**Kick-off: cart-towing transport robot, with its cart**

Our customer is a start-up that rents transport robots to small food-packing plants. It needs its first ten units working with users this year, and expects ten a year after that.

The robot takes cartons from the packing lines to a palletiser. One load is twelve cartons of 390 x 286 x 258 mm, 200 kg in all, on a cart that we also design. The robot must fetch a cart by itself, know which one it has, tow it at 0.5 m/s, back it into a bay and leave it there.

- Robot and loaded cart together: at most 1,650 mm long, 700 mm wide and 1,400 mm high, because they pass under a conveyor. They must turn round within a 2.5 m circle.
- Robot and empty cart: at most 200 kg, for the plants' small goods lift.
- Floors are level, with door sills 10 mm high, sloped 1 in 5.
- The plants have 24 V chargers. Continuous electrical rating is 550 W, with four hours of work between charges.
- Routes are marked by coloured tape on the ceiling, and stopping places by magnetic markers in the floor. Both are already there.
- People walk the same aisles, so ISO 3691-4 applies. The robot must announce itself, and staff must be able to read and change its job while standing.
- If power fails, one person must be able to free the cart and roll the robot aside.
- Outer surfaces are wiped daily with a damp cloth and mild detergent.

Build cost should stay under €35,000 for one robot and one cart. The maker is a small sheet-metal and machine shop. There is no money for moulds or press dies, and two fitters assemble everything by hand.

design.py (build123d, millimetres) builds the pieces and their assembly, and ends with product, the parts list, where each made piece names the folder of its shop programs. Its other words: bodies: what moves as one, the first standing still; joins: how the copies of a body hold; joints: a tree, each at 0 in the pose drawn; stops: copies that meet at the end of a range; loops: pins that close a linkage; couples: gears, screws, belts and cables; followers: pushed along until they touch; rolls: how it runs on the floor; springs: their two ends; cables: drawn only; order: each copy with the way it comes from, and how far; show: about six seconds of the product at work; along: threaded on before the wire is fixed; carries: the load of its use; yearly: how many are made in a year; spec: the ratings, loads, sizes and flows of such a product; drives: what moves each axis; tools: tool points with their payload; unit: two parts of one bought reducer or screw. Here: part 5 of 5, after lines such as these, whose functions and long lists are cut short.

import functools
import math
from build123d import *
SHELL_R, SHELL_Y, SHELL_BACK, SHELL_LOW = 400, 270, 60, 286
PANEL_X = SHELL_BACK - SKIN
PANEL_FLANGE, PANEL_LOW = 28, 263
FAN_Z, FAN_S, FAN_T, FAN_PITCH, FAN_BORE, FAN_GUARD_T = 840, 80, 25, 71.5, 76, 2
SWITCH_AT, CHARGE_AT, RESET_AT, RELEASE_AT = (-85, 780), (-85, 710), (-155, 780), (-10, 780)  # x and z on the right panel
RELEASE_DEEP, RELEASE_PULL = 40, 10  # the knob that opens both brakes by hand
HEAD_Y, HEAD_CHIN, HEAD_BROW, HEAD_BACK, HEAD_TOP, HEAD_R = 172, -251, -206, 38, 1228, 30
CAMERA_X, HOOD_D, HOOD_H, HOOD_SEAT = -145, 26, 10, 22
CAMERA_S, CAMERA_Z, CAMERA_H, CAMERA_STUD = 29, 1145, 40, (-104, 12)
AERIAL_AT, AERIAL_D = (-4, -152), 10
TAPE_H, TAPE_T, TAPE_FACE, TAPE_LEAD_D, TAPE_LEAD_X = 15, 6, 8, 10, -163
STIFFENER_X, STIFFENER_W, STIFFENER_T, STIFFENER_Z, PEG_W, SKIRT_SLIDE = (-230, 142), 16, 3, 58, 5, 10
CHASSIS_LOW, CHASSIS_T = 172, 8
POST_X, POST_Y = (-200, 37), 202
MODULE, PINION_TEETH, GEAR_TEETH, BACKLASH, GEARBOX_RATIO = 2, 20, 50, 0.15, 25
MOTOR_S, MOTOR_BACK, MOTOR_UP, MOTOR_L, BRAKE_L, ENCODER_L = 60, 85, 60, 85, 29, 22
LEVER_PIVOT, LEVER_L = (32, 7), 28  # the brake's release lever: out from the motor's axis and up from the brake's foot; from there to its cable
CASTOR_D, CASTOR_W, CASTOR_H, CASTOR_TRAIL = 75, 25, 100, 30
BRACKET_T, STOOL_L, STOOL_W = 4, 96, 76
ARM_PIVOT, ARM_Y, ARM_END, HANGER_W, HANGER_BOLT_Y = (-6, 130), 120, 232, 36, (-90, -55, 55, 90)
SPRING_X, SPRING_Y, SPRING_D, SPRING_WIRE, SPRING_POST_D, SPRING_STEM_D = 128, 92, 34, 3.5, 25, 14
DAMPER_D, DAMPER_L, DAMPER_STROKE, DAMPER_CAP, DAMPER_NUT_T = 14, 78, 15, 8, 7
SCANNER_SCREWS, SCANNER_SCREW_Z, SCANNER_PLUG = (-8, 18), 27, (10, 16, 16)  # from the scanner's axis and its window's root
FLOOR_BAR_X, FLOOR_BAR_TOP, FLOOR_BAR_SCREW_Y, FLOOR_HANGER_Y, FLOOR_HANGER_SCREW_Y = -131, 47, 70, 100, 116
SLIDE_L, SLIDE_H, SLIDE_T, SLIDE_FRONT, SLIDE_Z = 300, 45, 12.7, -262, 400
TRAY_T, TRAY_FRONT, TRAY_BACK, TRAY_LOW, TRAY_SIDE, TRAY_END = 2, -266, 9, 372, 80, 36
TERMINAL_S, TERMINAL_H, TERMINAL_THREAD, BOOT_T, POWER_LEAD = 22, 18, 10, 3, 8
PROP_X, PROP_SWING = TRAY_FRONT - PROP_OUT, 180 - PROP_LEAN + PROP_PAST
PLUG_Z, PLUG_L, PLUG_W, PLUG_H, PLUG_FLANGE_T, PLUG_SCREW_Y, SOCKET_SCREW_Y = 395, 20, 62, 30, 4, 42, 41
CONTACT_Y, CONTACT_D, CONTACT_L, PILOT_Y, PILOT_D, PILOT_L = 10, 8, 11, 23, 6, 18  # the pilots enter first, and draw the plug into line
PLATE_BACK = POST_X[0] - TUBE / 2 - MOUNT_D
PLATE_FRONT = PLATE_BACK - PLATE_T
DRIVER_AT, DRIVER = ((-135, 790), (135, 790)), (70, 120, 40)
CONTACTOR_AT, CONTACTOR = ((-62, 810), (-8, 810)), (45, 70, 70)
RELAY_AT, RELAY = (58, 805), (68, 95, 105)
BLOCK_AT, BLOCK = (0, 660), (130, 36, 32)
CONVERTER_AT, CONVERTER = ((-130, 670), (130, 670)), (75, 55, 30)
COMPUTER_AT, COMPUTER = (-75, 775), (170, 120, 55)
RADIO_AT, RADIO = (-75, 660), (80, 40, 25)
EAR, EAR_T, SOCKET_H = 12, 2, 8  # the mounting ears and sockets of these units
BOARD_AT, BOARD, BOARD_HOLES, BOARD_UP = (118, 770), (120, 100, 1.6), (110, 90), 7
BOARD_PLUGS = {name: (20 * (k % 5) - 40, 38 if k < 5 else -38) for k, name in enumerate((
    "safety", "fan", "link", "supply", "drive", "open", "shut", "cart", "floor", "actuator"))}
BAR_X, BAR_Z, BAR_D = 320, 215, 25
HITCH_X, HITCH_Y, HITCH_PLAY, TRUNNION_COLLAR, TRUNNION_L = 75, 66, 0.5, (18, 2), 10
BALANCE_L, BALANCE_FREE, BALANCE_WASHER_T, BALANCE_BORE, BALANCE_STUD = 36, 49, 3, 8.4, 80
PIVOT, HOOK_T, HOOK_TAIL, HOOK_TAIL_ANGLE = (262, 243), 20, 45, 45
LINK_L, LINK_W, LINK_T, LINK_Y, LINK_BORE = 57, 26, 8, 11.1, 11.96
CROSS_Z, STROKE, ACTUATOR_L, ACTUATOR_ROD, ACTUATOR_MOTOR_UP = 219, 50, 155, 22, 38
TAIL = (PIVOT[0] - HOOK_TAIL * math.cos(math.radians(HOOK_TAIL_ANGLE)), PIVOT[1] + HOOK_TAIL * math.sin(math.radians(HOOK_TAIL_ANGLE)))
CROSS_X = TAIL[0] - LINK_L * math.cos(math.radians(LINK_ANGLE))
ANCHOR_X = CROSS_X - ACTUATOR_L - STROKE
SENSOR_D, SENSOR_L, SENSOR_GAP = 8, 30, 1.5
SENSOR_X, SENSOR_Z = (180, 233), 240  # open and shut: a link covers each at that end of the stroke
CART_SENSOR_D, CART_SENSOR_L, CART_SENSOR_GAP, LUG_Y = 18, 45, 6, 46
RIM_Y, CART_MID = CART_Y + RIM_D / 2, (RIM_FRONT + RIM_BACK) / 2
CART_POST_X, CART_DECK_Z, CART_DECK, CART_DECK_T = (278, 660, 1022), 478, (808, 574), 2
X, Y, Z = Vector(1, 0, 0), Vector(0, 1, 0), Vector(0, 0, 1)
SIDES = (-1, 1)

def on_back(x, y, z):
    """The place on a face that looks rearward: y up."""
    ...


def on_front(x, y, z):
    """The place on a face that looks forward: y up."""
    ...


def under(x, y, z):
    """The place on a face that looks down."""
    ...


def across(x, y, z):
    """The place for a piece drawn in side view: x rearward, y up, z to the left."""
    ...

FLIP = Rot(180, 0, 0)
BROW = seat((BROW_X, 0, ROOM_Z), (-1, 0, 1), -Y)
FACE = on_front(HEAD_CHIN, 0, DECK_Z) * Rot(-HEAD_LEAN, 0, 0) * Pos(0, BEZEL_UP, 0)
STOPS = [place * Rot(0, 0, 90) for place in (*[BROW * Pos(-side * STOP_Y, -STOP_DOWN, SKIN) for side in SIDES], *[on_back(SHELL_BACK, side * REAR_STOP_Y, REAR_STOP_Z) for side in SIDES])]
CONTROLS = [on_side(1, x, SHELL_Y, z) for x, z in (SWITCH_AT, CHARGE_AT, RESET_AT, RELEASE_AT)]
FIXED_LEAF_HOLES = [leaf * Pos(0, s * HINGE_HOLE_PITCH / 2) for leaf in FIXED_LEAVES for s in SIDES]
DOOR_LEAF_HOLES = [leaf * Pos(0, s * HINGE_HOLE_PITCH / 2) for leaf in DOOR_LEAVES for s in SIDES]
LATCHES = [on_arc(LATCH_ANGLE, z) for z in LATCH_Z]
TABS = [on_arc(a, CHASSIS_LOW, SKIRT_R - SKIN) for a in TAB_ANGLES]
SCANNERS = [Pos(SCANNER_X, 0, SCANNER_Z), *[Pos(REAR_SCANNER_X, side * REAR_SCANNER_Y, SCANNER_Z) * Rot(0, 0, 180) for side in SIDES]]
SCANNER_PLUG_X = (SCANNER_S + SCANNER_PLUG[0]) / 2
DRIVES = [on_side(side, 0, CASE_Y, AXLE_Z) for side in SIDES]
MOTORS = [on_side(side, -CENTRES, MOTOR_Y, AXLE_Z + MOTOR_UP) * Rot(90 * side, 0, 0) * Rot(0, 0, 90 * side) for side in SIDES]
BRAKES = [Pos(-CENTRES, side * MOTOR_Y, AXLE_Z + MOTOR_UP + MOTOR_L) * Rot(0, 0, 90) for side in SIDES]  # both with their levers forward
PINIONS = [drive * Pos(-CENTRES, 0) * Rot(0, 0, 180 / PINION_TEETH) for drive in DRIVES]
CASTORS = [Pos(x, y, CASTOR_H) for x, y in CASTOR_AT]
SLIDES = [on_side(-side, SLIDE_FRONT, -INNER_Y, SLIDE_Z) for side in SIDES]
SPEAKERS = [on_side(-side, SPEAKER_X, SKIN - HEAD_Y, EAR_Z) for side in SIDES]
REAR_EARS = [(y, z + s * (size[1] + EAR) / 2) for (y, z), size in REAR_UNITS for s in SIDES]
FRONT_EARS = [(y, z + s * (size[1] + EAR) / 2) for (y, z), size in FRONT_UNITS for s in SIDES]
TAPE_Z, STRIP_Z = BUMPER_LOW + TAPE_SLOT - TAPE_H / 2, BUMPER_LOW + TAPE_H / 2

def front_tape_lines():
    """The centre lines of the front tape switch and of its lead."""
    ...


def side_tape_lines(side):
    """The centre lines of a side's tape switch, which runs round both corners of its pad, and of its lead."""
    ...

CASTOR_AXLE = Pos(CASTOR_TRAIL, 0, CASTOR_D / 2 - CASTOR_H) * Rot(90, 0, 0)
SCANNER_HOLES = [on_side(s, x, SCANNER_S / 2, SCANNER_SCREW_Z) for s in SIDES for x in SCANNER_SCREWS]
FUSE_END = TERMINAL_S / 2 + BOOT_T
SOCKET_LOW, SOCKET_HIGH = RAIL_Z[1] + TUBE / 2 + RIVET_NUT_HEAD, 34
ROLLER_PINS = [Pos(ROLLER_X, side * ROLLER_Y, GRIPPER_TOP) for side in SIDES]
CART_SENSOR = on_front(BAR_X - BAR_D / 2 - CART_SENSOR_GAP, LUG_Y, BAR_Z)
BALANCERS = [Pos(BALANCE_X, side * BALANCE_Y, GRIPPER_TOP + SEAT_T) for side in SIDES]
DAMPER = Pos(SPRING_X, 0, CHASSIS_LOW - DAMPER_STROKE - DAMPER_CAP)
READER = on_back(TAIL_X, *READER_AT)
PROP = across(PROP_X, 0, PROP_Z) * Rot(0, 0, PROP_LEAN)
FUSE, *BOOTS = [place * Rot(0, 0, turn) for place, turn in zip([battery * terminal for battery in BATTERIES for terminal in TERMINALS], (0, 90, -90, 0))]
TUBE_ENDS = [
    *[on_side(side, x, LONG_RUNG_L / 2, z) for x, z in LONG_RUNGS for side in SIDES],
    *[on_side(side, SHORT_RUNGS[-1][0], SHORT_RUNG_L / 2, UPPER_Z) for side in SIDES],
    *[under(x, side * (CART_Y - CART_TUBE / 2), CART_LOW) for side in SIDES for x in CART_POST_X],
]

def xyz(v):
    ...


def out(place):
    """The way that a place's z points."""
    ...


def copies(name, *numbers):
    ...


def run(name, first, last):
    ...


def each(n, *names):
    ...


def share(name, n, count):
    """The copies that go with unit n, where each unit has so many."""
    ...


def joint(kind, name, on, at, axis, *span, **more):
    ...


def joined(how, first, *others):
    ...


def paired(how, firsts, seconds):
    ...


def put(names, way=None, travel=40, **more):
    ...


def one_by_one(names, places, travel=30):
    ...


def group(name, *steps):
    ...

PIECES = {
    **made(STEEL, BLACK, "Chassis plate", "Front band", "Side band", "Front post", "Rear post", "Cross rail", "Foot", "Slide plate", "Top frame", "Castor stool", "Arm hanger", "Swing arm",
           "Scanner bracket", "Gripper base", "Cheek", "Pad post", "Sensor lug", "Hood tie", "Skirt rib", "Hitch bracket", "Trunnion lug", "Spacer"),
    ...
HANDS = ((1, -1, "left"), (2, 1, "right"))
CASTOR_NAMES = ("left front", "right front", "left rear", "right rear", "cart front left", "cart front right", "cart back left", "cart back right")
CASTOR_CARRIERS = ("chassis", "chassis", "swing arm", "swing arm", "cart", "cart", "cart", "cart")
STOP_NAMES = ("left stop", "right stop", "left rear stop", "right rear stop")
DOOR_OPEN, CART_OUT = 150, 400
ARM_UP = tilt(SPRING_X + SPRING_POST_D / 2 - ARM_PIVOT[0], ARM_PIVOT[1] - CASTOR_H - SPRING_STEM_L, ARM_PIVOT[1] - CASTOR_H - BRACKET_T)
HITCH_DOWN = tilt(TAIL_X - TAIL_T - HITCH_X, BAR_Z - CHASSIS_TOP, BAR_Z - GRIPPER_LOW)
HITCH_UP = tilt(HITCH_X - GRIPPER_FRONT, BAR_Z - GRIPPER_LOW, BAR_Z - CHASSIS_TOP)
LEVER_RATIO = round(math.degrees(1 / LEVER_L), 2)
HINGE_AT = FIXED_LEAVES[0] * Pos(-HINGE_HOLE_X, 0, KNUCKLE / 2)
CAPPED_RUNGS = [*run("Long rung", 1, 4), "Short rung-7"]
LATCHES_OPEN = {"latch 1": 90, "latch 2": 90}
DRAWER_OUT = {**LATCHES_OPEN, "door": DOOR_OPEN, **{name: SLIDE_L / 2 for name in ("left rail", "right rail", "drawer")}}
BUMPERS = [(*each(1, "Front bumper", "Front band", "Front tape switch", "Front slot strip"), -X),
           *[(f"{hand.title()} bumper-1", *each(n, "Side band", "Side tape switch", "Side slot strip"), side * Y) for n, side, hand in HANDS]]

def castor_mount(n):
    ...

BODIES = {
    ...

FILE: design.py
    "cart": [*run("Rim half", 1, 2), "Lower rim-1", *run("Cart post", 1, 6), *run("Short rung", 1, 7), *run("Long rung", 1, 4), *run("Cart stool", 1, 4), *run("Apron", 1, 4), *run("Guide", 1, 2), *run("Guide foot", 1, 4),
             *each(1, "Cart deck", "Tow bar", "Tag plate", "Tag holder", "Tag card", "Tag lug", "IC tag"), *run("Tag screw", 1, 2), *run("Tag nut", 1, 2), *run("Rim plug", 1, 2), *run("Tube cap", 1, len(TUBE_ENDS)), *run("Carton", 1, 12), *[c for n in range(5, 9) for c in castor_mount(n)]],
}

JOINTS = [
    *[joint("hinge", f"{hand} wheel", "chassis", DRIVES[n - 1], -Y) for n, _, hand in HANDS],
    *[joint("hinge", f"{hand} pinion", "chassis", PINIONS[n - 1], -Y) for n, _, hand in HANDS],
    *[joint("hinge", f"{hand} rotor", "chassis", MOTORS[n - 1], Z) for n, _, hand in HANDS],
    joint("slide", "release", "chassis", CONTROLS[3], out(CONTROLS[3]), 0, RELEASE_PULL, holds_by=each(1, "Release knob", "Release body")),
    *[joint("hinge", f"{hand} brake lever", "chassis", BRAKES[n - 1] * Pos(0, *LEVER_PIVOT), Y) for n, _, hand in HANDS],
    joint("hinge", "swing arm", "chassis", across(ARM_PIVOT[0], 0, ARM_PIVOT[1]), -Y, 0, ARM_UP),
    joint("slide", "damper", "swing arm", DAMPER, Z, -DAMPER_STROKE, 0),
    joint("hinge", "hitch", "chassis", (HITCH_X, 0, BAR_Z), -Y, HITCH_DOWN, HITCH_UP, after={"gripper": -STROKE, "cart": CART_OUT}),
    joint("hinge", "actuator", "hitch", (ANCHOR_X, 0, CROSS_Z), -Y),
    joint("slide", "gripper", "actuator", (CROSS_X, 0, CROSS_Z), X, -STROKE, 0, after={"hitch": 0}),  # between the actuator's own end switches
    joint("hinge", "links", "gripper", (CROSS_X, 0, CROSS_Z), -Y),
    joint("hinge", "hook", "hitch", (PIVOT[0], 0, PIVOT[1]), -Y),
    *[joint("hinge", f"{hand} roller", "hitch", ROLLER_PINS[n - 1], Z) for n, _, hand in HANDS],
    joint("slide", "cart", "chassis", (BAR_X, 0, BAR_Z), X, 0, CART_OUT, after={"gripper": -STROKE, "hitch": 0}, comes_out=True),
    *[joint("hinge", f"{name} swivel", on, castor, Z) for name, on, castor in zip(CASTOR_NAMES, CASTOR_CARRIERS, CASTORS)],
    *[joint("hinge", f"{name} castor", f"{name} swivel", castor * CASTOR_AXLE, -Y) for name, castor in zip(CASTOR_NAMES, CASTORS)],
    joint("hinge", "door", "chassis", HINGE_AT, Z, 0, DOOR_OPEN, after=LATCHES_OPEN, holds_by="hand"),
    *[joint("hinge", f"latch {n}", "door", latch, out(latch), 0, 90, holds_by=each(n, "Latch knob", "Latch barrel")) for n, latch in enumerate(LATCHES, 1)],
    *[joint("slide", f"{hand} rail", "chassis", SLIDES[n - 1], -X, 0, SLIDE_L / 2, after={**LATCHES_OPEN, "door": DOOR_OPEN}, holds_by=each(n, "Middle rail", "Fixed rail")) for n, _, hand in HANDS],
    joint("slide", "drawer", "left rail", SLIDES[0], -X, 0, SLIDE_L / 2, after={**LATCHES_OPEN, "door": DOOR_OPEN}, holds_by=["Drawer rail-1", "Middle rail-1"]),
    joint("hinge", "prop", "drawer", PROP, -Y, 0, PROP_SWING, after=DRAWER_OUT, holds_by=each(1, "Prop washer", "Prop")),
    *[joint("slide", name, "chassis", stop, -out(stop), 0, 5, holds_by=each(n, "Stop head", "Stop body")) for n, (name, stop) in enumerate(zip(STOP_NAMES, STOPS), 1)],
    joint("hinge", "fan", "chassis", (PANEL_X, 0, FAN_Z), X),
]

JOINS = [
    *joined("weld", "Chassis plate-1", "Front band-1", *run("Side band", 1, 2), *run("Castor stool", 1, 2), *run("Skirt rib", 1, 4)),
    *joined("weld", "Front band-1", *run("Side band", 1, 2)),
    *paired("weld", run("Front post", 1, 2) + run("Rear post", 1, 2), run("Foot", 1, 4)),
    *joined("weld", "Top frame-1", *run("Front post", 1, 2), *run("Rear post", 1, 2)),
    *joined("weld", "Cross rail-1", *run("Front post", 1, 2)),
    *joined("weld", "Cross rail-2", *run("Rear post", 1, 2)),
    *joined("crimp", "Cross rail-2", *run("Rivet nut", 1, 2)),  # set from outside
    *paired("weld", run("Hood tie", 1, 2), run("Rear post", 1, 2)),
    *[j for n in (1, 2) for j in joined("weld", f"Slide plate-{n}", *each(n, "Front post", "Rear post"))],
    *[j for n in (1, 2) for j in (
        *joined("press", f"Axle-{n}", *share("Inner ring", n, 2), *each(n, "Gear key", "Wheel key")),
        *joined("press", f"Gear case-{n}", f"Shaft seal-{n}", *share("Cover dowel", n, 2), *share("Case dowel", n, 2)),
        *joined("press", f"Gearbox output-{n}", f"Pinion key-{n}"),
        *joined("glue", f"Wheel hub-{n}", f"Tyre-{n}"))],
    *joined("press", "Swing arm-1", *run("Arm bush", 1, 2)),
    *joined("weld", "Gripper base-1", *run("Cheek", 1, 2), *run("Pad post", 1, 2), *run("Trunnion lug", 1, 2), "Sensor lug-1"),
    *paired("weld", run("Spacer", 1, 4), copies("Cheek", 1, 2, 1, 2)),
    *joined("press", "Gripper base-1", *run("Roller pin", 1, 2), *run("Balance seat", 1, 2)),
    *paired("press", run("Trunnion", 1, 2) + run("Hitch bush", 1, 2), run("Trunnion lug", 1, 2) + run("Hitch bracket", 1, 2)),
    *joined("press", "Hook-1", *run("Hook bush", 1, 4)),
    *paired("press", run("Link bush", 1, 2), run("Link", 1, 2)),
    *joined("press", "Link dowel-1", *run("Link", 1, 2)),
    *paired("snap", run("Circlip", 1, 5) + run("Roller circlip", 1, 2), [*run("Gripper pin", 1, 3), *copies("Arm pin", 1, 1), *run("Roller pin", 1, 2)]),
    *joined("press", "Battery tray-1", *run("Strap nut", 1, 2), *run("Plug stud", 1, 2), *run("Prop stud", 1, 4)),
    *joined("weld", "Prop-1", "Prop grip-1"),
    *joined("press", "Battery plug-1", *run("Plug bush", 1, 2)),
    *paired("press", run("Terminal boot", 1, 3), copies("Battery", 1, 2, 2)),
    *joined("glue", "Battery tray-1", "Battery spacer-1"),
    *joined("rests", "Battery tray-1", *run("Battery", 1, 2)),  # the tray's walls and the strap keep them there
    *joined("glue", "Screen case-1", "Screen glass-1"),
    *joined("press", "Electronics plate-1", *run("Standoff", 1, 4)),
    *joined("snap", "Electronics plate-1", "Plate grommet-1"),
    *paired("snap", run("Scanner grommet", 1, 3) + run("Band grommet", 1, 3), [*run("Scanner bracket", 1, 3), "Front band-1", *run("Side band", 1, 2)]),
    *joined("weld", "Front shell-1", *each(1, "Left panel", "Right panel", "Brow", "Door stop", "Deck")),
    *joined("weld", "Deck-1", *each(1, "Left panel", "Right panel", "Brow")),
    *joined("press", "Left panel-1", *run("Hatch nut", 1, 4), *run("Panel nut", 1, 2)),
    *joined("press", "Right panel-1", *run("Panel nut", 3, 4)),
    *joined("glue", "Left panel-1", "Name plate-1"),
    *joined("press", "Head base-1", *run("Head nut", 1, 4), *run("Camera stud", 1, 2)),
    *[j for n in (1, 2) for j in (
        *joined("weld", f"Head side-{n}", "Head wrap-1", *each(n, "Ear band", "Ear front", "Ear back")),
        *joined("weld", f"Ear band-{n}", *each(n, "Ear front", "Ear back")),
        *joined("press", f"Head side-{n}", *share("Speaker nut", n, 4)),
        *joined("weld", f"Side skirt-{n}", f"Skirt stiffener-{n}"),
        *joined("glue", f"Side skirt-{n}", *each(n, "Sill trim", "Corner trim")))],
    *joined("glue", "Lens hood-1", "Head wrap-1", "Camera window-1"),
    *joined("weld", "Front skirt-1", *run("Skirt tab", 1, 4)),
    *joined("glue", "Front skirt-1", "Arch trim-1"),
    *[j for pad, band, tape, strip, _ in BUMPERS for j in joined("glue", pad, band, tape, strip)],
    *[j for n, rung in enumerate(CAPPED_RUNGS, 1) for j in joined("weld", rung, *share("Tube cap", n, 2))],
    *paired("weld", run("Tube cap", 11, 16), run("Cart post", 1, 6)),
    *joined("weld", "Rim half-1", "Rim half-2", *run("Tube cap", 5, 6), "Short rung-7", "Tag plate-1"),
    *joined("weld", "Rim half-2", *run("Tube cap", 7, 8)),
    *[j for n in (1, 2, 3) for post in copies("Cart post", n, n + 3) for j in joined("weld", post, *copies("Short rung", n, n + 3), f"Rim half-{min(n, 2)}", "Lower rim-1")],
    *joined("weld", "Lower rim-1", *run("Tube cap", 1, 4), *run("Apron", 1, 4), "Tag lug-1"),
    *joined("glue", "Tag lug-1", "IC tag-1"),
    *joined("weld", "Cart post-1", "Tag plate-1"),
    *joined("weld", "Cart deck-1", *run("Short rung", 4, 7), *run("Long rung", 3, 4)),
    *paired("weld", run("Cart stool", 1, 4), copies("Long rung", 1, 1, 2, 2)),
    *joined("weld", "Short rung-1", *copies("Guide foot", 1, 3)),
    *paired("weld", run("Apron", 1, 4), run("Cart stool", 1, 4)),
    *joined("weld", "Long rung-1", *copies("Guide foot", 2, 4)),
    *paired("weld", run("Guide foot", 1, 4), copies("Guide", 1, 1, 2, 2)),
    *joined("weld", "Tow bar-1", *run("Guide", 1, 2)),
    *joined("press", "Lower rim-1", *run("Rim plug", 1, 2)),
    *joined("rests", "Tag holder-1", "Tag card-1"),
    *paired("rests", run("Carton", 1, 12), ["Cart deck-1"] * 4 + run("Carton", 1, 8)),
]


def drive_unit(n, side):
    """One drive, built on the bench: axle, case, cover, gear motor."""
    o, unit = side * Y, each(n, "Gearbox case", "Gearbox output", "Motor stator", "Motor rotor", "Motor brake", "Brake lever", "Motor encoder")
    inner, outer = (each(k, "Inner ring", "Outer ring") for k in (2 * n - 1, 2 * n))
    key_way = Plane(PINIONS[n - 1]).x_dir
    return group(
        f"drive {n}",
        put(f"Gear case-{n}"), put(share("Cover dowel", n, 2), -o), put(share("Case dowel", n, 2), Z), put(f"Shaft seal-{n}", o),
        group(f"axle {n}", put(f"Axle-{n}"), put(f"Gear key-{n}", X), put(f"Gear-{n}", -o, 60), put(inner, -o), put(outer, o, 70)), put(f"@axle {n}", -o, 110),
        group(f"gear motor {n}", put(unit), put(f"Pinion key-{n}", key_way), put(f"Pinion-{n}", o, 50), put(f"Set screw-{n}", key_way, 50), put(f"Gear cover-{n}", o, 70), put(share("Gearbox screw", n, 4), -o, 24)),
        put(f"@gear motor {n}", -o, 60), put(share("Cover screw", n, 6), -o), put(f"Seal sleeve-{n}", o, 50), put(f"Wheel key-{n}", X))


def wheel_steps(n, side):
    return [group(f"wheel {n}", put(f"Wheel hub-{n}"), put(f"Tyre-{n}", side * Y, 60)), put(f"@wheel {n}", side * Y, 90), *[put(name, side * Y, 60) for name in each(n, "Wheel cap", "Lock washer", "Wheel screw")]]


def scanner_steps(*numbers):
    return [step for n in numbers for step in (
        group(f"scanner {n}", put(f"Scanner bracket-{n}"), put(f"Scanner grommet-{n}", -Z, 20), put(each(n, "Scanner body", "Scanner window"), -Z, 60), *one_by_one(share("Scanner screw", n, 4), [SCANNERS[n - 1] * hole for hole in SCANNER_HOLES], 20)),
        put(f"@scanner {n}", -Z, 140), put(share("Bracket screw", n, 2), -Z, 140))]


def button_steps(*numbers):
    return [step for n in numbers for way in [out(STOPS[n - 1])] for step in (put(each(n, "Stop body", "Stop head"), way), put(f"Stop nut-{n}", -way, 20), put(f"Stop contacts-{n}", -way, 20))]


def castor_steps(*numbers):
    return [step for n in numbers for step in (
        put(each(n, "Castor plate", "Castor fork", "Castor wheel"), -Z),
        *[put(share("Castor bolt", n, 4)[k::2], path=[[0, 0, -24], [0, 8 * side, 0], [0, 0, -90]]) for k, side in enumerate(SIDES)],
        put(share("Castor nut", n, 4), Z, 16))]


def both(*names, way=1, count=1, travel=40):
    """Left and right copies, each from its own side (from within, if way is -1)."""
    return [put(share(name, n, count), way * side * Y, travel) for name in names for n, side, _ in HANDS]


def pin_steps(n):
    return [put(f"Gripper pin-{n}", -Y, 70), put(f"Pin washer-{n}", Y, 15), put(f"Circlip-{n}", Y, 15)]


HINGE_HOLES = FIXED_LEAF_HOLES + DOOR_LEAF_HOLES
ORDER = [
    put("Chassis plate-1"), put("Front band-1", -X), *both("Side band"), put(run("Castor stool", 1, 2), -Z), *both("Skirt rib", count=2, travel=70),
    put("Arm hanger-1", -Z), put(run("Hanger screw", 1, 4), -Z),
    put(run("Spring post", 1, 2), -Z), put(run("Arm spring", 1, 2), -Z, 90),
    group("swing arm", put("Swing arm-1"), *both("Arm bush", way=-1), *castor_steps(3, 4), put(each(1, "Arm damper", "Damper rod"), Z, 60), put("Damper nut-1", Z, 80), put("Damper nut-2", -Z)),
    put("@swing arm", -Z, 80), put("Arm pin-1", -Y, 270), *[put(name, side * Y, 15) for n, side, _ in HANDS for name in each(n + 3, "Pin washer", "Circlip")],
    put(run("Stop washer", 1, 2), -Z), put(run("Post screw", 1, 2), -Z, 100),
    *castor_steps(1, 2),
    *[step for n, side, _ in HANDS for step in (drive_unit(n, side), put(f"@drive {n}", -Z, 200), put(share("Case screw", n, 4), Z), *wheel_steps(n, side))],
    group("floor sensor", put("Floor hanger-1"), put("Floor sensor-1", -Z), put(run("Floor sensor screw", 1, 2), Z, 20)), put("@floor sensor", -Z), put(run("Floor hanger screw", 1, 2), -Z, 20),
    *scanner_steps(1, 2, 3),
    group("frame",
          put("Top frame-1"), put(run("Front post", 1, 2) + run("Rear post", 1, 2), -Z), put("Cross rail-1", -X), put("Cross rail-2", X), *both("Slide plate"), put(run("Foot", 1, 4), -Z),
          put(run("Hood tie", 1, 2), X), put(run("Rivet nut", 1, 2), Z), put(run("Grip stud", 1, 2), Z), put(run("Grip nut", 1, 2), -Z),
          put("Battery socket-1", Z), put(run("Socket screw", 1, 2), Z)),
    put("@frame", Z, 140), put(run("Foot screw", 1, 4), path=[[0, 0, 130], [-160, 0, 0]]), put(run("Foot screw", 5, 8), Z, 130),
    group("tail", put("Tail cover-1"), put("Tag reader-1", X), put("Ring nut-5", -X)), put("@tail", X, 120), put(run("Tail screw", 1, 4), X),
    group("gripper",
          *[group(f"cheek {n}", put(f"Cheek-{n}"), put(copies("Spacer", n, n + 2), -side * Y)) for n, side, _ in HANDS],
          put("Gripper base-1"), put("@cheek 1", Z), put("@cheek 2", Z), put([*run("Pad post", 1, 2), *run("Trunnion lug", 1, 2), "Sensor lug-1"], Z), *both("Trunnion"), put(run("Balance seat", 1, 2), Z),
          put(run("Roller pin", 1, 2), Z), put(run("Guide roller", 1, 2), Z), put(run("Roller circlip", 1, 2), Z), put(run("Pad shim", 1, 2), X), put(run("Pad", 1, 2), X), put(run("Pad screw", 1, 4), X),
          group("toggle", put("Hook-1"), *both("Hook bush", count=2), put("Link dowel-1", Y, 50),
                *[step for n, side, _ in HANDS for step in (group(f"link {n}", put(f"Link-{n}"), put(f"Link bush-{n}", side * Y)), put(f"@link {n}", side * Y))]),
          put(each(1, "Actuator case", "Actuator rod"), Z, 90), *pin_steps(1), put("@toggle", Z, 100), *pin_steps(2), put(run("Pin screw", 1, 4), Z), *both("Slide roller"), *pin_steps(3),
          *both("Proximity sensor", "Sensor nut"), put("Cart sensor-1", X, 60), put("Cart sensor nut-1", X),
          put("Gripper cover-1", Z, 120), put(run("Gripper cover screw", 1, 4), Z, 20),
          *[step for n, side, _ in HANDS for step in (group(f"bracket {n}", put(f"Hitch bracket-{n}"), put(f"Hitch bush-{n}", -side * Y)), put(f"@bracket {n}", side * Y))]),
    put("@gripper", path=[[0, 0, 12], [200, 0, 0]]), put(run("Gripper screw", 1, 4), path=[[0, 0, 120], [300, 0, 0]]), put(run("Balance stud", 1, 2), -Z, 130),
    *[put(run(name, 1, 2), path=[[0, 0, lift], [200, 0, 0]]) for name, lift in (("Balance spring", 100), ("Balance washer", 70), ("Balance nut", 70))],
    *[put(each(n, "Fixed rail", "Middle rail", "Drawer rail"), -X, 350) for n in (1, 2)], *both("Rail screw", way=-1, count=3, travel=30),
    group("tray",
          put("Battery tray-1"), *both("Strap nut", way=-1, travel=20), put(run("Plug stud", 1, 2), -X, 20), put(run("Prop stud", 1, 4), X, 20), put("Battery spacer-1", Z),
          put("Battery plug-1", X), *[put(run(name, 1, 2), X, 20) for name in ("Plug bush", "Plug washer", "Plug nut")]),
    put("@tray", -X, 340), *[put(share("Tray screw", n, 3), path=[[0, -30 * side, 0], [0, 0, 80], [-400, 0, 0]]) for n, side, _ in HANDS],
    put(run("Battery", 1, 2), path=[[0, 0, TRAY_END], [-400, 0, 0]]), put("Battery strap-1", path=[[0, 0, 30], [-300, 0, 0]]), *both("Strap washer", "Strap screw"),
    put(["Fuse holder-1", *run("Terminal boot", 1, 3)], Z), put("Fuse screw-1", Z),
    group("electronics",
          put("Electronics plate-1"), put(run("Standoff", 1, 4), X), put("Plate grommet-1", X),
          put([*run("Servo driver", 1, 2), *run("Contactor", 1, 2), *each(1, "Safety relay", "Terminal block", "Computer converter", "Logic converter"), *run("Rubber mount", 1, 4)], X),
          put(run("Rear unit screw", 1, len(REAR_EARS)), X, 20), put(each(1, "Computer", "Radio", "IO board"), -X),
          put([*run("Front unit screw", 1, len(FRONT_EARS)), *run("Board screw", 1, 4), *run("Plate screw", 1, 4)], -X, 20)),
    put("@electronics", -X, 160), put(run("Mount screw", 1, 4), X),
    group("prop", put("Prop-1"), put("Prop grip-1", Z), *both("Prop washer", "Prop bracket"), put("Prop screw-1", -Y), put("Prop nut-1", Y)), put("@prop", -X), put(run("Prop bracket nut", 1, 4), -X, 20),
    group("hood",
          put("Front shell-1"), put("Door stop-1", X), put("Left panel-1", -Y), put("Right panel-1", Y), put("Deck-1", Z), put("Brow-1", out(BROW)),
          put(run("Hatch nut", 1, 4), Y, 20), put(run("Panel nut", 1, 4), -X, 20), put("Hatch-1", -Y), put(run("Hatch screw", 1, 4), -Y, 20), put("Name plate-1", -Y), put("Deck grommet-1", Z),
          *button_steps(1, 2), put(each(1, "Main switch", "Charge socket", "Reset button"), Y, 50), put(each(1, "Release body", "Release knob"), Y, 50), put(run("Ring nut", 1, 4), -Y, 50),
          put("Door-1", -X), *[put(each(n, "Fixed leaf", "Door leaf"), out(HINGE_AT)) for n in (1, 2)],
          *one_by_one(run("Hinge screw", 1, 8), HINGE_HOLES), *one_by_one(run("Hinge nut", 1, 8), [hole * FLIP for hole in HINGE_HOLES]),
          *[step for n, latch in enumerate(LATCHES, 1) for step in (put(each(n, "Latch barrel", "Latch knob"), out(latch)), put(f"Latch nut-{n}", -out(latch), 20), put(f"Latch cam-{n}", -out(latch), 20))]),
    put("@hood", Z, 700), put(run("Hood screw", 1, 4) + run("Deck screw", 1, 3), Z), put(run("Grip", 1, 2), Z), *[put(f"Tie shim-{n}", path=[[0, -30 * side, 0], [40, 0, 0]]) for n, side, _ in HANDS],
    group("rear panel",
          put("Rear panel-1"), put(each(1, "Fan frame", "Fan rotor"), -X), put("Fan guard-1", -X), put(run("Fan screw", 1, 4), X), put(run("Fan nut", 1, 4), -X, 20),
          *button_steps(3, 4)),
    put("@rear panel", turn={"at": [SHELL_BACK, 0, PANEL_LOW], "axis": [0, 1, 0], "angle": 6}, path=[[0, 0, 130], [100, 0, 0]]), put(run("Panel screw", 1, 4) + run("Tie screw", 1, 2), X, 20),
    group("head base", put("Head base-1"), *both("Head nut", way=-1, count=2, travel=20), put(run("Camera stud", 1, 2), -Z, 20)), put("@head base", Z), put(run("Head base screw", 1, 4), Z),
    put("Camera bracket-1", Z), put(run("Camera nut", 1, 2), Z, 20), put("Camera-1", -X), put(run("Camera screw", 1, 2), X, 20),
    group("head",
          put("Head wrap-1"), *both("Head side"), *both("Speaker nut", count=4, travel=20), *both("Ear front", "Ear back", "Ear band", travel=100), *both("Speaker", way=-1), *both("Speaker screw", way=-1, count=4, travel=20),
          put(each(1, "Screen case", "Screen glass"), out(FACE), 60), put(run("Screen screw", 1, 4), -out(FACE), 20),
          put("Lens hood-1", Z), put("Camera window-1", Z), put("Aerial-1", Z), put("Aerial nut-1", -Z, 20)),
    put("@head", Z, 320), *both("Head screw", count=2, travel=20),
    group("front skirt", put("Front skirt-1"), *one_by_one(run("Skirt tab", 1, 4), [tab * FLIP for tab in TABS]), put("Arch trim-1", -Z)), put("@front skirt", -X, 80),
    *[step for n, side, _ in HANDS for step in (
        group(f"side skirt {n}", put(f"Side skirt-{n}"), put(f"Skirt stiffener-{n}", -side * Y), put(f"Sill trim-{n}", -Z), put(f"Corner trim-{n}", -X)),
        put(f"@side skirt {n}", path=[[SKIRT_SLIDE, 0, 0], [0, 60 * side, 0]]))],
    put(run("Skirt screw", 1, 4), -Z, 20), *both("Rib screw", count=2, travel=20),
    *[step for n, (pad, _, tape, strip, way) in enumerate(BUMPERS, 1) for step in (put(f"Band grommet-{n}", way, 20), group(f"bumper {n}", put(pad), put(tape, -Z), put(strip, -Z)), put(f"@bumper {n}", way, 80))],
    group("cart",
          *[group(f"capped rung {n}", put(rung), *[put(cap, side * Y) for cap, side in zip(share("Tube cap", n, 2), SIDES)]) for n, rung in enumerate(CAPPED_RUNGS, 1)],
          put("Cart deck-1"), put(run("Short rung", 4, 6), -Z), *[put(f"@capped rung {n}", -Z) for n in (3, 4, 5)],
          put(run("Cart post", 1, 6), -Z), put(run("Tube cap", 11, 16), -Z), put(run("Short rung", 1, 3), -X, 25),
          put("Rim half-1", -X, 450), put("Rim half-2", X, 450), put("Lower rim-1", -Z), *[put(f"@capped rung {n}", -Z) for n in (1, 2)], put("Tag plate-1", -Z, 30),
          put("Tag lug-1", -X), put("IC tag-1", -X), put(run("Guide foot", 1, 4), Z), put(run("Guide", 1, 2), Z, 60), put("Tow bar-1", Y, 320),
          put(run("Cart stool", 1, 4), -Z), put(run("Apron", 1, 4), -Z), put(run("Rim plug", 1, 2), X), *castor_steps(5, 6, 7, 8),
          group("tag", put("Tag holder-1"), put("Tag card-1", Z, 120)), put("@tag", -Y), put(run("Tag screw", 1, 2), -Y, 30), put(run("Tag nut", 1, 2), Y, 20)),
    put("@cart", X, 200),  # with the hook up
    *[put(share("Carton", tier, 4), Z, 300) for tier in (1, 2, 3)],
]


def lead(d, colour, start, end, way, on="chassis", bend=3.5):
    """A cable from socket to socket, bent at so many diameters' radius. Each word of its way is a straight run: to that coordinate, or to the far socket's; after @ it ends on that body."""
    through, corner, words = [], start.position, way.split()
    for n, word in enumerate(words):
        move, _, carrier = word.partition("@")
        axis, goal = "xyz".index(move[0]), list(corner)
        goal[axis] = float(move[1:]) if move[1:] else list(end.position)[axis]
        along = (Vector(*goal) - corner).normalized()
        through.append([on, xyz(corner + along * bend * d * (n > 0)), xyz(along)])
        corner, on = Vector(*goal), carrier or on
        through.append([on, xyz(corner - along * bend * d * (n < len(words) - 1)), xyz(along)])
    return {"d": d, "finish": f"{colour} plastic", "through": through}


def rear_port(at, size, y, z):
    return on_back(PLATE_BACK + size[2] + SOCKET_H, at[0] + y, at[1] + z)


def front_port(at, size, y, z):
    return on_front(PLATE_FRONT - size[2] - SOCKET_H, at[0] + y, at[1] + z)


def computer_top(y):
    return Pos(PLATE_FRONT - COMPUTER[2] / 2, COMPUTER_AT[0] + y, COMPUTER_AT[1] + COMPUTER[1] / 2 + SOCKET_H)


def board_port(name):
    return on_front(PLATE_FRONT - BOARD_UP - BOARD[2], *BOARD_AT) * Pos(*BOARD_PLUGS[name], SOCKET_H)


def control_port(at, deep, x, z):
    return Pos(at[0] + x, SHELL_Y - deep, at[1] + z)


def stop_port(n, side):
    return Pos((STOPS[n] * Pos(0, 0, -35)).position + Y * side * 19)


block, relay = functools.partial(rear_port, BLOCK_AT, BLOCK), functools.partial(rear_port, RELAY_AT, RELAY)
computer, radio = functools.partial(front_port, COMPUTER_AT, COMPUTER), functools.partial(front_port, RADIO_AT, RADIO)
left_driver, right_driver = (functools.partial(rear_port, at, DRIVER) for at in DRIVER_AT)
first_contactor, second_contactor = (functools.partial(rear_port, at, CONTACTOR) for at in CONTACTOR_AT)
twelve_volts, five_volts = (functools.partial(rear_port, at, CONVERTER) for at in CONVERTER_AT)
switch, charger, release = (functools.partial(control_port, at, deep) for at, deep in ((SWITCH_AT, 36), (CHARGE_AT, 26), (RELEASE_AT, RELEASE_DEEP)))
FUSE_PORT, POLES = FUSE * Pos(-33, FUSE_END, 14), [boot * Pos(TERMINAL_S / 2, 0, TERMINAL_H / 2) for boot in BOOTS]
PLUG_PORTS = [Pos(TRAY_BACK + PLUG_L / 2, side * CONTACT_Y, PLUG_Z + PLUG_H / 2) for side in SIDES]
SOCKET_PORTS = [Pos(POST_X[1], side * CONTACT_Y, SOCKET_LOW + SOCKET_HIGH) for side in SIDES]
MOTOR_PORTS = [[motor * Pos(x, 0, z) for x, z in ((42, MOTOR_L - 20), (34, MOTOR_L + BRAKE_L + 11))] for motor in MOTORS]
BRAKE_PORTS = [brake * Pos(0, -36, 18) for brake in BRAKES]
LEVER_ENDS = [brake * Pos(0, LEVER_PIVOT[0] + LEVER_L, LEVER_PIVOT[1] + 3) for brake in BRAKES]
SENSOR_PORTS = [Pos(x - SENSOR_D / 2, side * (LINK_Y + LINK_T + SENSOR_GAP + SENSOR_L - 3), SENSOR_Z) for side, x in zip(SIDES, SENSOR_X)]
SCANNER_PORTS = [scanner * Pos(SCANNER_PLUG_X, 0, SCANNER_SCREW_Z + SCANNER_PLUG[2]) for scanner in SCANNERS]
TAPE_PORTS = [Pos(*(way @ 1 - way % 1 * TAPE_T / 2)) * Pos(0, 0, TAPE_Z) for _, way in (*map(side_tape_lines, SIDES), front_tape_lines())]
SCREEN_PORTS = [FACE * Pos(x, -90, -42) for x in (40, -40)]

# Rails
#   Battery rail, 24 V 40 A: two batteries in series, the 40 A fuse on the plus post, blind-mate plug, main switch, distribution block.
#     The charger feeds the battery's side of the main switch, so that the robot charges switched off.
#   Drive rail, 24 V 40 A: from the block through both contactors in series. It feeds the two servo drivers (20 A peak each, set to draw at most 150 W each in continuous work) and the actuator (3 A, fused on the I/O board); each has its own return to the block.
#   Control rail, 24 V 3 A: fused ways of the block. It feeds the I/O board with the sensors and the fan, and the safety controller with the scanners, the brakes and the drivers' logic.
#   12 V 5 A: the computer's converter. It feeds the screen and the computer, which supplies the camera, the tag reader and the loudspeakers.
#   5 V 3 A: the logic converter. It feeds the radio.
# Each wheel's motor and encoder has a cable of its own to that side's servo driver; the drivers hang on the computer's CAN bus.
# The I/O board reverses the actuator with two relays and measures its current through a shunt amplifier, runs the fan, and reads the three gripper sensors and the floor sensor.
# The safety controller has a cable to each driver (safe torque off, logic supply, the encoder's signal), and feeds both brakes itself.
#   Four stop buttons, three tape switches, the brake release's contacts and the charger's pilot: it takes the torque off, shuts the brakes and drops both contactors, until the reset button is pressed.
#   The front scanner and the two rear ones: it picks their fields from the wheels' speed and direction. A warning field tells the I/O board, and the robot slows;
#     a protective field stops it on the drives and then takes the torque off, and it goes on by itself two seconds after the field is clear.
#     It allows 0.5 m/s ahead and 0.3 in reverse only behind a full field. Where a field is cut back, at a station, a cart or a narrow place, it allows 0.1 m/s, from which the robot stops within the bumper's overtravel.
#   The hook's relays get their coil supply from it only while the robot stands and both rear fields, which then cover the floor on either side of the coupling, are clear.
# The hook begins to shut only when the cart sensor finds the tow bar within 6 of the pads. Up to its last 6, the I/O board turns it back at 0.1 A over the actuator's idle current: 140 N at the bar at most.
# Without power, the knob on the right panel opens both brakes through two Bowden cables, and the actuator's hand winder opens the hook.
# The leads of the head and the rear panel hang in loops, so that both come off still plugged in.
# The looms are tied to the posts, the rails and the plate; the ties and the plugs' housings are left off
CABLES = [
    lead(POWER_LEAD, "black", POLES[0], POLES[1], "y", "drawer"),
    lead(POWER_LEAD, "red", FUSE_PORT, PLUG_PORTS[0], "y-90 x z500 y z", "drawer"),
    lead(POWER_LEAD, "black", POLES[2], PLUG_PORTS[1], "x z500 y z", "drawer"),
    lead(POWER_LEAD, "red", SOCKET_PORTS[0], switch(-4, 5), "z455 y165 z x y"),
    lead(POWER_LEAD, "red", switch(-4, -5), block(-24, 7), "y165 z y x"),
    lead(POWER_LEAD, "black", SOCKET_PORTS[1], block(24, -7), "z440 y180 z x-115 y x"),
    lead(6, "red", charger(6, 0), switch(6, 0), "y210 z y"),
    lead(6, "black", charger(-4, -5), block(-40, -7), "y190 x-135 y z x"),
    lead(7, "red", block(-8, 7), first_contactor(0, -24), "x-120 z y x"),
    lead(7, "red", first_contactor(-12, 24), second_contactor(12, 24), "x-125 y x"),
    lead(5, "red", second_contactor(-13, -24), left_driver(22, 46), "x-135 z745 y z x"),
    lead(5, "red", second_contactor(13, -24), right_driver(-22, 46), "x-110 y z x"),
    lead(5, "black", block(8, -7), left_driver(8, 46), "x-165 z700 y z x"),
    lead(5, "black", block(24, 7), right_driver(-8, 46), "x-165 z710 y z x"),
    lead(3, "red", second_contactor(0, -24), board_port("drive") * Pos(-2, 0), "x-115 z885 y x-270 z x"),
    lead(3, "black", block(8, 7), board_port("drive") * Pos(2, 0), "x-175 z720 y30 x-280 y z x"),
    lead(5, "black", block(-56, 7), twelve_volts(29, 0), "x-170 z630 y z x"),
    lead(4, "black", block(56, -7), five_volts(-29, 0), "x-175 z620 y z x"),
    lead(4, "black", block(56, 7), relay(24, -38), "x-105 y120 z y x"),
    lead(4, "black", block(40, 7), board_port("supply"), "x-150 y-5 z710 y25 x-300 y z x"),
    lead(5, "black", twelve_volts(-29, -8), computer(-60, -46), "x-175 y-225 x-250 y x-320 z x"),
    lead(5, "black", twelve_volts(-29, 8), SCREEN_PORTS[0], "x-150 z895 x-90 y0 z720 x-40 z y x"),
    lead(4, "black", five_volts(29, 0), radio(25, 0), "x-175 z715 y30 x-285 z y x"),
    lead(7, "orange", left_driver(-20, -46), MOTOR_PORTS[0][0], "x-155 y-215 z x y"),
    lead(5, "green", left_driver(0, -46), MOTOR_PORTS[0][1], "x-140 y-205 z x y"),
    lead(5, "yellow", left_driver(20, -46), relay(-12, 30), "x-85 z y x"),
    lead(4, "black", relay(-24, -30), BRAKE_PORTS[0], "x-100 z725 y-205 z305 x-15 y z x"),
    lead(7, "orange", right_driver(20, -46), MOTOR_PORTS[1][0], "x-155 y215 z x y"),
    lead(5, "green", right_driver(0, -46), MOTOR_PORTS[1][1], "x-145 y205 z x y"),
    lead(5, "yellow", right_driver(-20, -46), relay(0, 30), "x-65 z y x"),
    lead(4, "black", relay(0, -38), BRAKE_PORTS[1], "x-75 y205 z305 x-15 y z x"),
    lead(4, "black", LEVER_ENDS[0], release(-2, 0), "z345@chassis y197 x z y@release", "left brake lever", 8),
    lead(4, "black", LEVER_ENDS[1], release(2, 0), "z330@chassis y197 x z y@release", "right brake lever", 8),
    lead(4, "grey", computer_top(-60), left_driver(-22, 46), "z885 x-165 y-190 z y x"),
    lead(4, "grey", left_driver(-8, 46), right_driver(22, 46), "x-165 z870 y z x"),
    lead(6, "grey", computer_top(20), SCREEN_PORTS[1], "z905 x-100 y-10 z720 x-55 z y x"),
    lead(5, "grey", computer_top(40), under(CAMERA_X, 0, CAMERA_Z - 10), "z900 y15 x-55 z950 y55 x y z"),
    lead(3, "grey", computer_top(-30), SPEAKERS[0] * Pos(0, 0, 33), "z910 x-75 y-15 z720 x-45 z x y"),
    lead(3, "grey", computer_top(-15), SPEAKERS[1] * Pos(0, 0, 33), "z905 x-70 y10 z720 x-40 z x y"),
    lead(3, "black", radio(-29, 0), under(*AERIAL_AT, HEAD_TOP - 12), "x-285 z700 y20 z895 x-65 y-5 z720 x-35 z985 x y z"),
    lead(4, "grey", computer(10, -46), radio(-21, 0), "x-330 y z x"),
    lead(4, "grey", computer_top(60), board_port("link"), "z870 x-310 y z x"),
    lead(4, "grey", computer_top(-45), READER * Pos(0, 0, -20), "z890 x-145 y z250 x90 z x"),
    lead(5, "black", board_port("actuator"), Pos(ANCHOR_X + 15, 0, CROSS_Z + ACTUATOR_MOTOR_UP), "x-280 z695 y200 z320 y x-10 z@actuator x"),
    lead(3, "grey", board_port("open"), SENSOR_PORTS[0], "x-265 y215 z320 y175 x43 y z@hitch x"),
    lead(3, "grey", board_port("shut"), SENSOR_PORTS[1], "x-290 z705 y200 z300 y175 x43 y z@hitch x"),
    lead(3, "grey", board_port("cart"), CART_SENSOR * Pos(0, 0, CART_SENSOR_L), "x-270 z700 y215 z295 y165 x40 y z@hitch x"),
    lead(4, "grey", board_port("floor"), Pos(FLOOR_BAR_X + 10, 20, FLOOR_BAR_TOP - 11), "x-275 z690 y205 z335 y z205 x-100 z x"),
    lead(3, "black", board_port("fan"), Pos(PANEL_X - FAN_T / 2, FAN_S / 2, FAN_Z), "x-270 z910 y70 x0 z700 x z y"),
    lead(4, "grey", board_port("safety"), relay(12, 38), "x-275 y125 z900 y x-85 z x"),
    lead(3, "yellow", relay(-24, 38), first_contactor(12, 24), "x-105 z870 x-135 y z x"),
    lead(3, "yellow", relay(-24, 30), second_contactor(-12, 24), "x-100 z875 x-140 y z x"),
    lead(4, "yellow", relay(-12, 38), stop_port(0, 1), "x-100 z915 x y-140 z y"),
    lead(4, "yellow", relay(0, 38), stop_port(1, -1), "x-100 z915 x y140 z y"),
    lead(4, "yellow", relay(24, 38), stop_port(3, 1), "x-45 y115 z700 x-5 y185 z900 x z y"),
    lead(4, "yellow", stop_port(2, 1), stop_port(3, -1), "y-110 z900 y110 z y"),
    lead(3, "yellow", relay(24, 30), control_port(RESET_AT, 30, 0, 0), "x-105 y180 z x y"),
    lead(3, "yellow", relay(12, 30), release(0, 7), "x-70 z865 x y205 z y"),
    lead(3, "yellow", relay(24, -30), charger(-4, 5), "x-60 y200 z x y"),
    lead(4, "yellow", relay(-12, -30), TAPE_PORTS[0], "x-85 z720 x-130 y-230 x z y"),
    lead(4, "yellow", relay(12, -38), TAPE_PORTS[1], "x-100 z720 y225 x z y"),

    lead(4, "yellow", relay(-12, -38), TAPE_PORTS[2], "x-100 z730 x-180 y205 z310 y z x"),
    lead(5, "yellow", relay(0, -30), SCANNER_PORTS[0], "x-70 z715 x-170 y205 z210 y x z"),
    lead(5, "yellow", relay(-24, -38), SCANNER_PORTS[1], "x-25 y-218 z235 y x z"),
    lead(5, "yellow", relay(12, -30), SCANNER_PORTS[2], "x-40 y218 z235 y x z"),
]

product = {
    "name": "Cart-towing transport robot",
    "yearly": 10,
    "pieces": PIECES,
    "bodies": BODIES,
    "joins": JOINS,
    "joints": JOINTS,
    "stops": [
        {"joint": "swing arm", "at": ARM_UP, "between": ["Swing arm-1", "Spring post-1"]},
        {"joint": "swing arm", "at": 0, "between": ["Swing arm-1", "Stop washer-1"]},
        *[{"joint": "hitch", "at": end, "between": ["Gripper base-1", "Chassis plate-1"]} for end in (HITCH_DOWN, HITCH_UP)],
        *[{"joint": "prop", "at": end, "between": ["Prop-1", "Battery tray-1"]} for end in (0, PROP_SWING)],
        {"joint": "cart", "at": 0, "between": ["Tow bar-1", "Pad-1"]},
    ],
    "loops": [
        {"between": ["hitch", "gripper"], "type": "slot", "at": [CROSS_X, 0, CROSS_Z], "axis": [0, 1, 0], "along": [1, 0, 0]},
        {"between": ["links", "hook"], "at": [TAIL[0], 0, TAIL[1]], "axis": [0, 1, 0]},
    ],
    "couples": [couple for n, _, hand in HANDS for couple in (
        {"follows": f"{hand} pinion", "drive": f"{hand} wheel", "ratio": -GEAR_TEETH / PINION_TEETH, "between": each(n, "Pinion", "Gear")},
        {"follows": f"{hand} rotor", "drive": f"{hand} pinion", "ratio": GEARBOX_RATIO, "between": each(n, "Motor rotor", "Gearbox output"), "unit": True},
        {"follows": f"{hand} brake lever", "drive": "release", "ratio": LEVER_RATIO, "cable": True})],
    "followers": [{"joint": "damper", "between": ["Damper rod-1", "Chassis plate-1"], "toward": 1}],
    "springs": [spring for n, side, _ in HANDS for spring in (
        {"copy": f"Arm spring-{n}", "from": ["swing arm", [SPRING_X, side * SPRING_Y, CASTOR_H + BRACKET_T]], "to": ["chassis", [SPRING_X, side * SPRING_Y, CHASSIS_LOW]]},
        {"copy": f"Balance spring-{n}", "from": ["hitch", xyz(BALANCERS[n - 1])], "to": ["chassis", xyz(BALANCERS[n - 1] * Pos(0, 0, BALANCE_L))]})],
    "rolls": {"along": [-1, 0, 0], "wheels": [*[[f"{hand} wheel", f"Tyre-{n}"] for n, _, hand in HANDS], *[[f"{name} castor", f"Castor wheel-{n}"] for n, name in enumerate(CASTOR_NAMES, 1)]]},
    "drives": [
        *[{"joint": f"{hand} wheel", "by": each(n, "Motor stator", "Motor rotor"), "rated": 32, "peak": 64, "speed": 288, "brake": True} for n, _, hand in HANDS],
        {"joint": "gripper", "by": each(1, "Actuator case", "Actuator rod"), "rated": 1000, "peak": 1200, "speed": 15, "brake": True},  # no brake, but a screw that locks itself
    ],
    "tools": [{"on": "Cart deck-1", "at": [CART_MID, 0, CART_DECK_Z], "payload_kg": 200}],
    "carries": [{"on": ["Cart deck-1"], "newtons": 2000}],
    "cables": CABLES,
    "order": ORDER,
    "show": [
        {"move": {"roll": 400}, "seconds": 1.5},
        {"move": {"gripper": -STROKE, "hitch": 0}, "seconds": 0.8},
        {"move": {"roll": 700, "cart": 300}, "seconds": 1},
        {"move": {"roll": 400, "cart": 0}, "seconds": 1},
        {"move": {"gripper": 0, "hitch": 0}, "seconds": 0.8},
        {"move": {"roll": 900}, "seconds": 1.5},
    ],
    "spec": {
        "grams": 160000,
        "volts": 24, "watts": 550,
        "loads": [{"on": "Hook-1", "newtons": 2400, "way": [1, 0, 0], "at": [BAR_X + BAR_D / 2, 0, BAR_Z]}],  # 530 N of pull, and 150 N m of yaw about a pad
    },
}
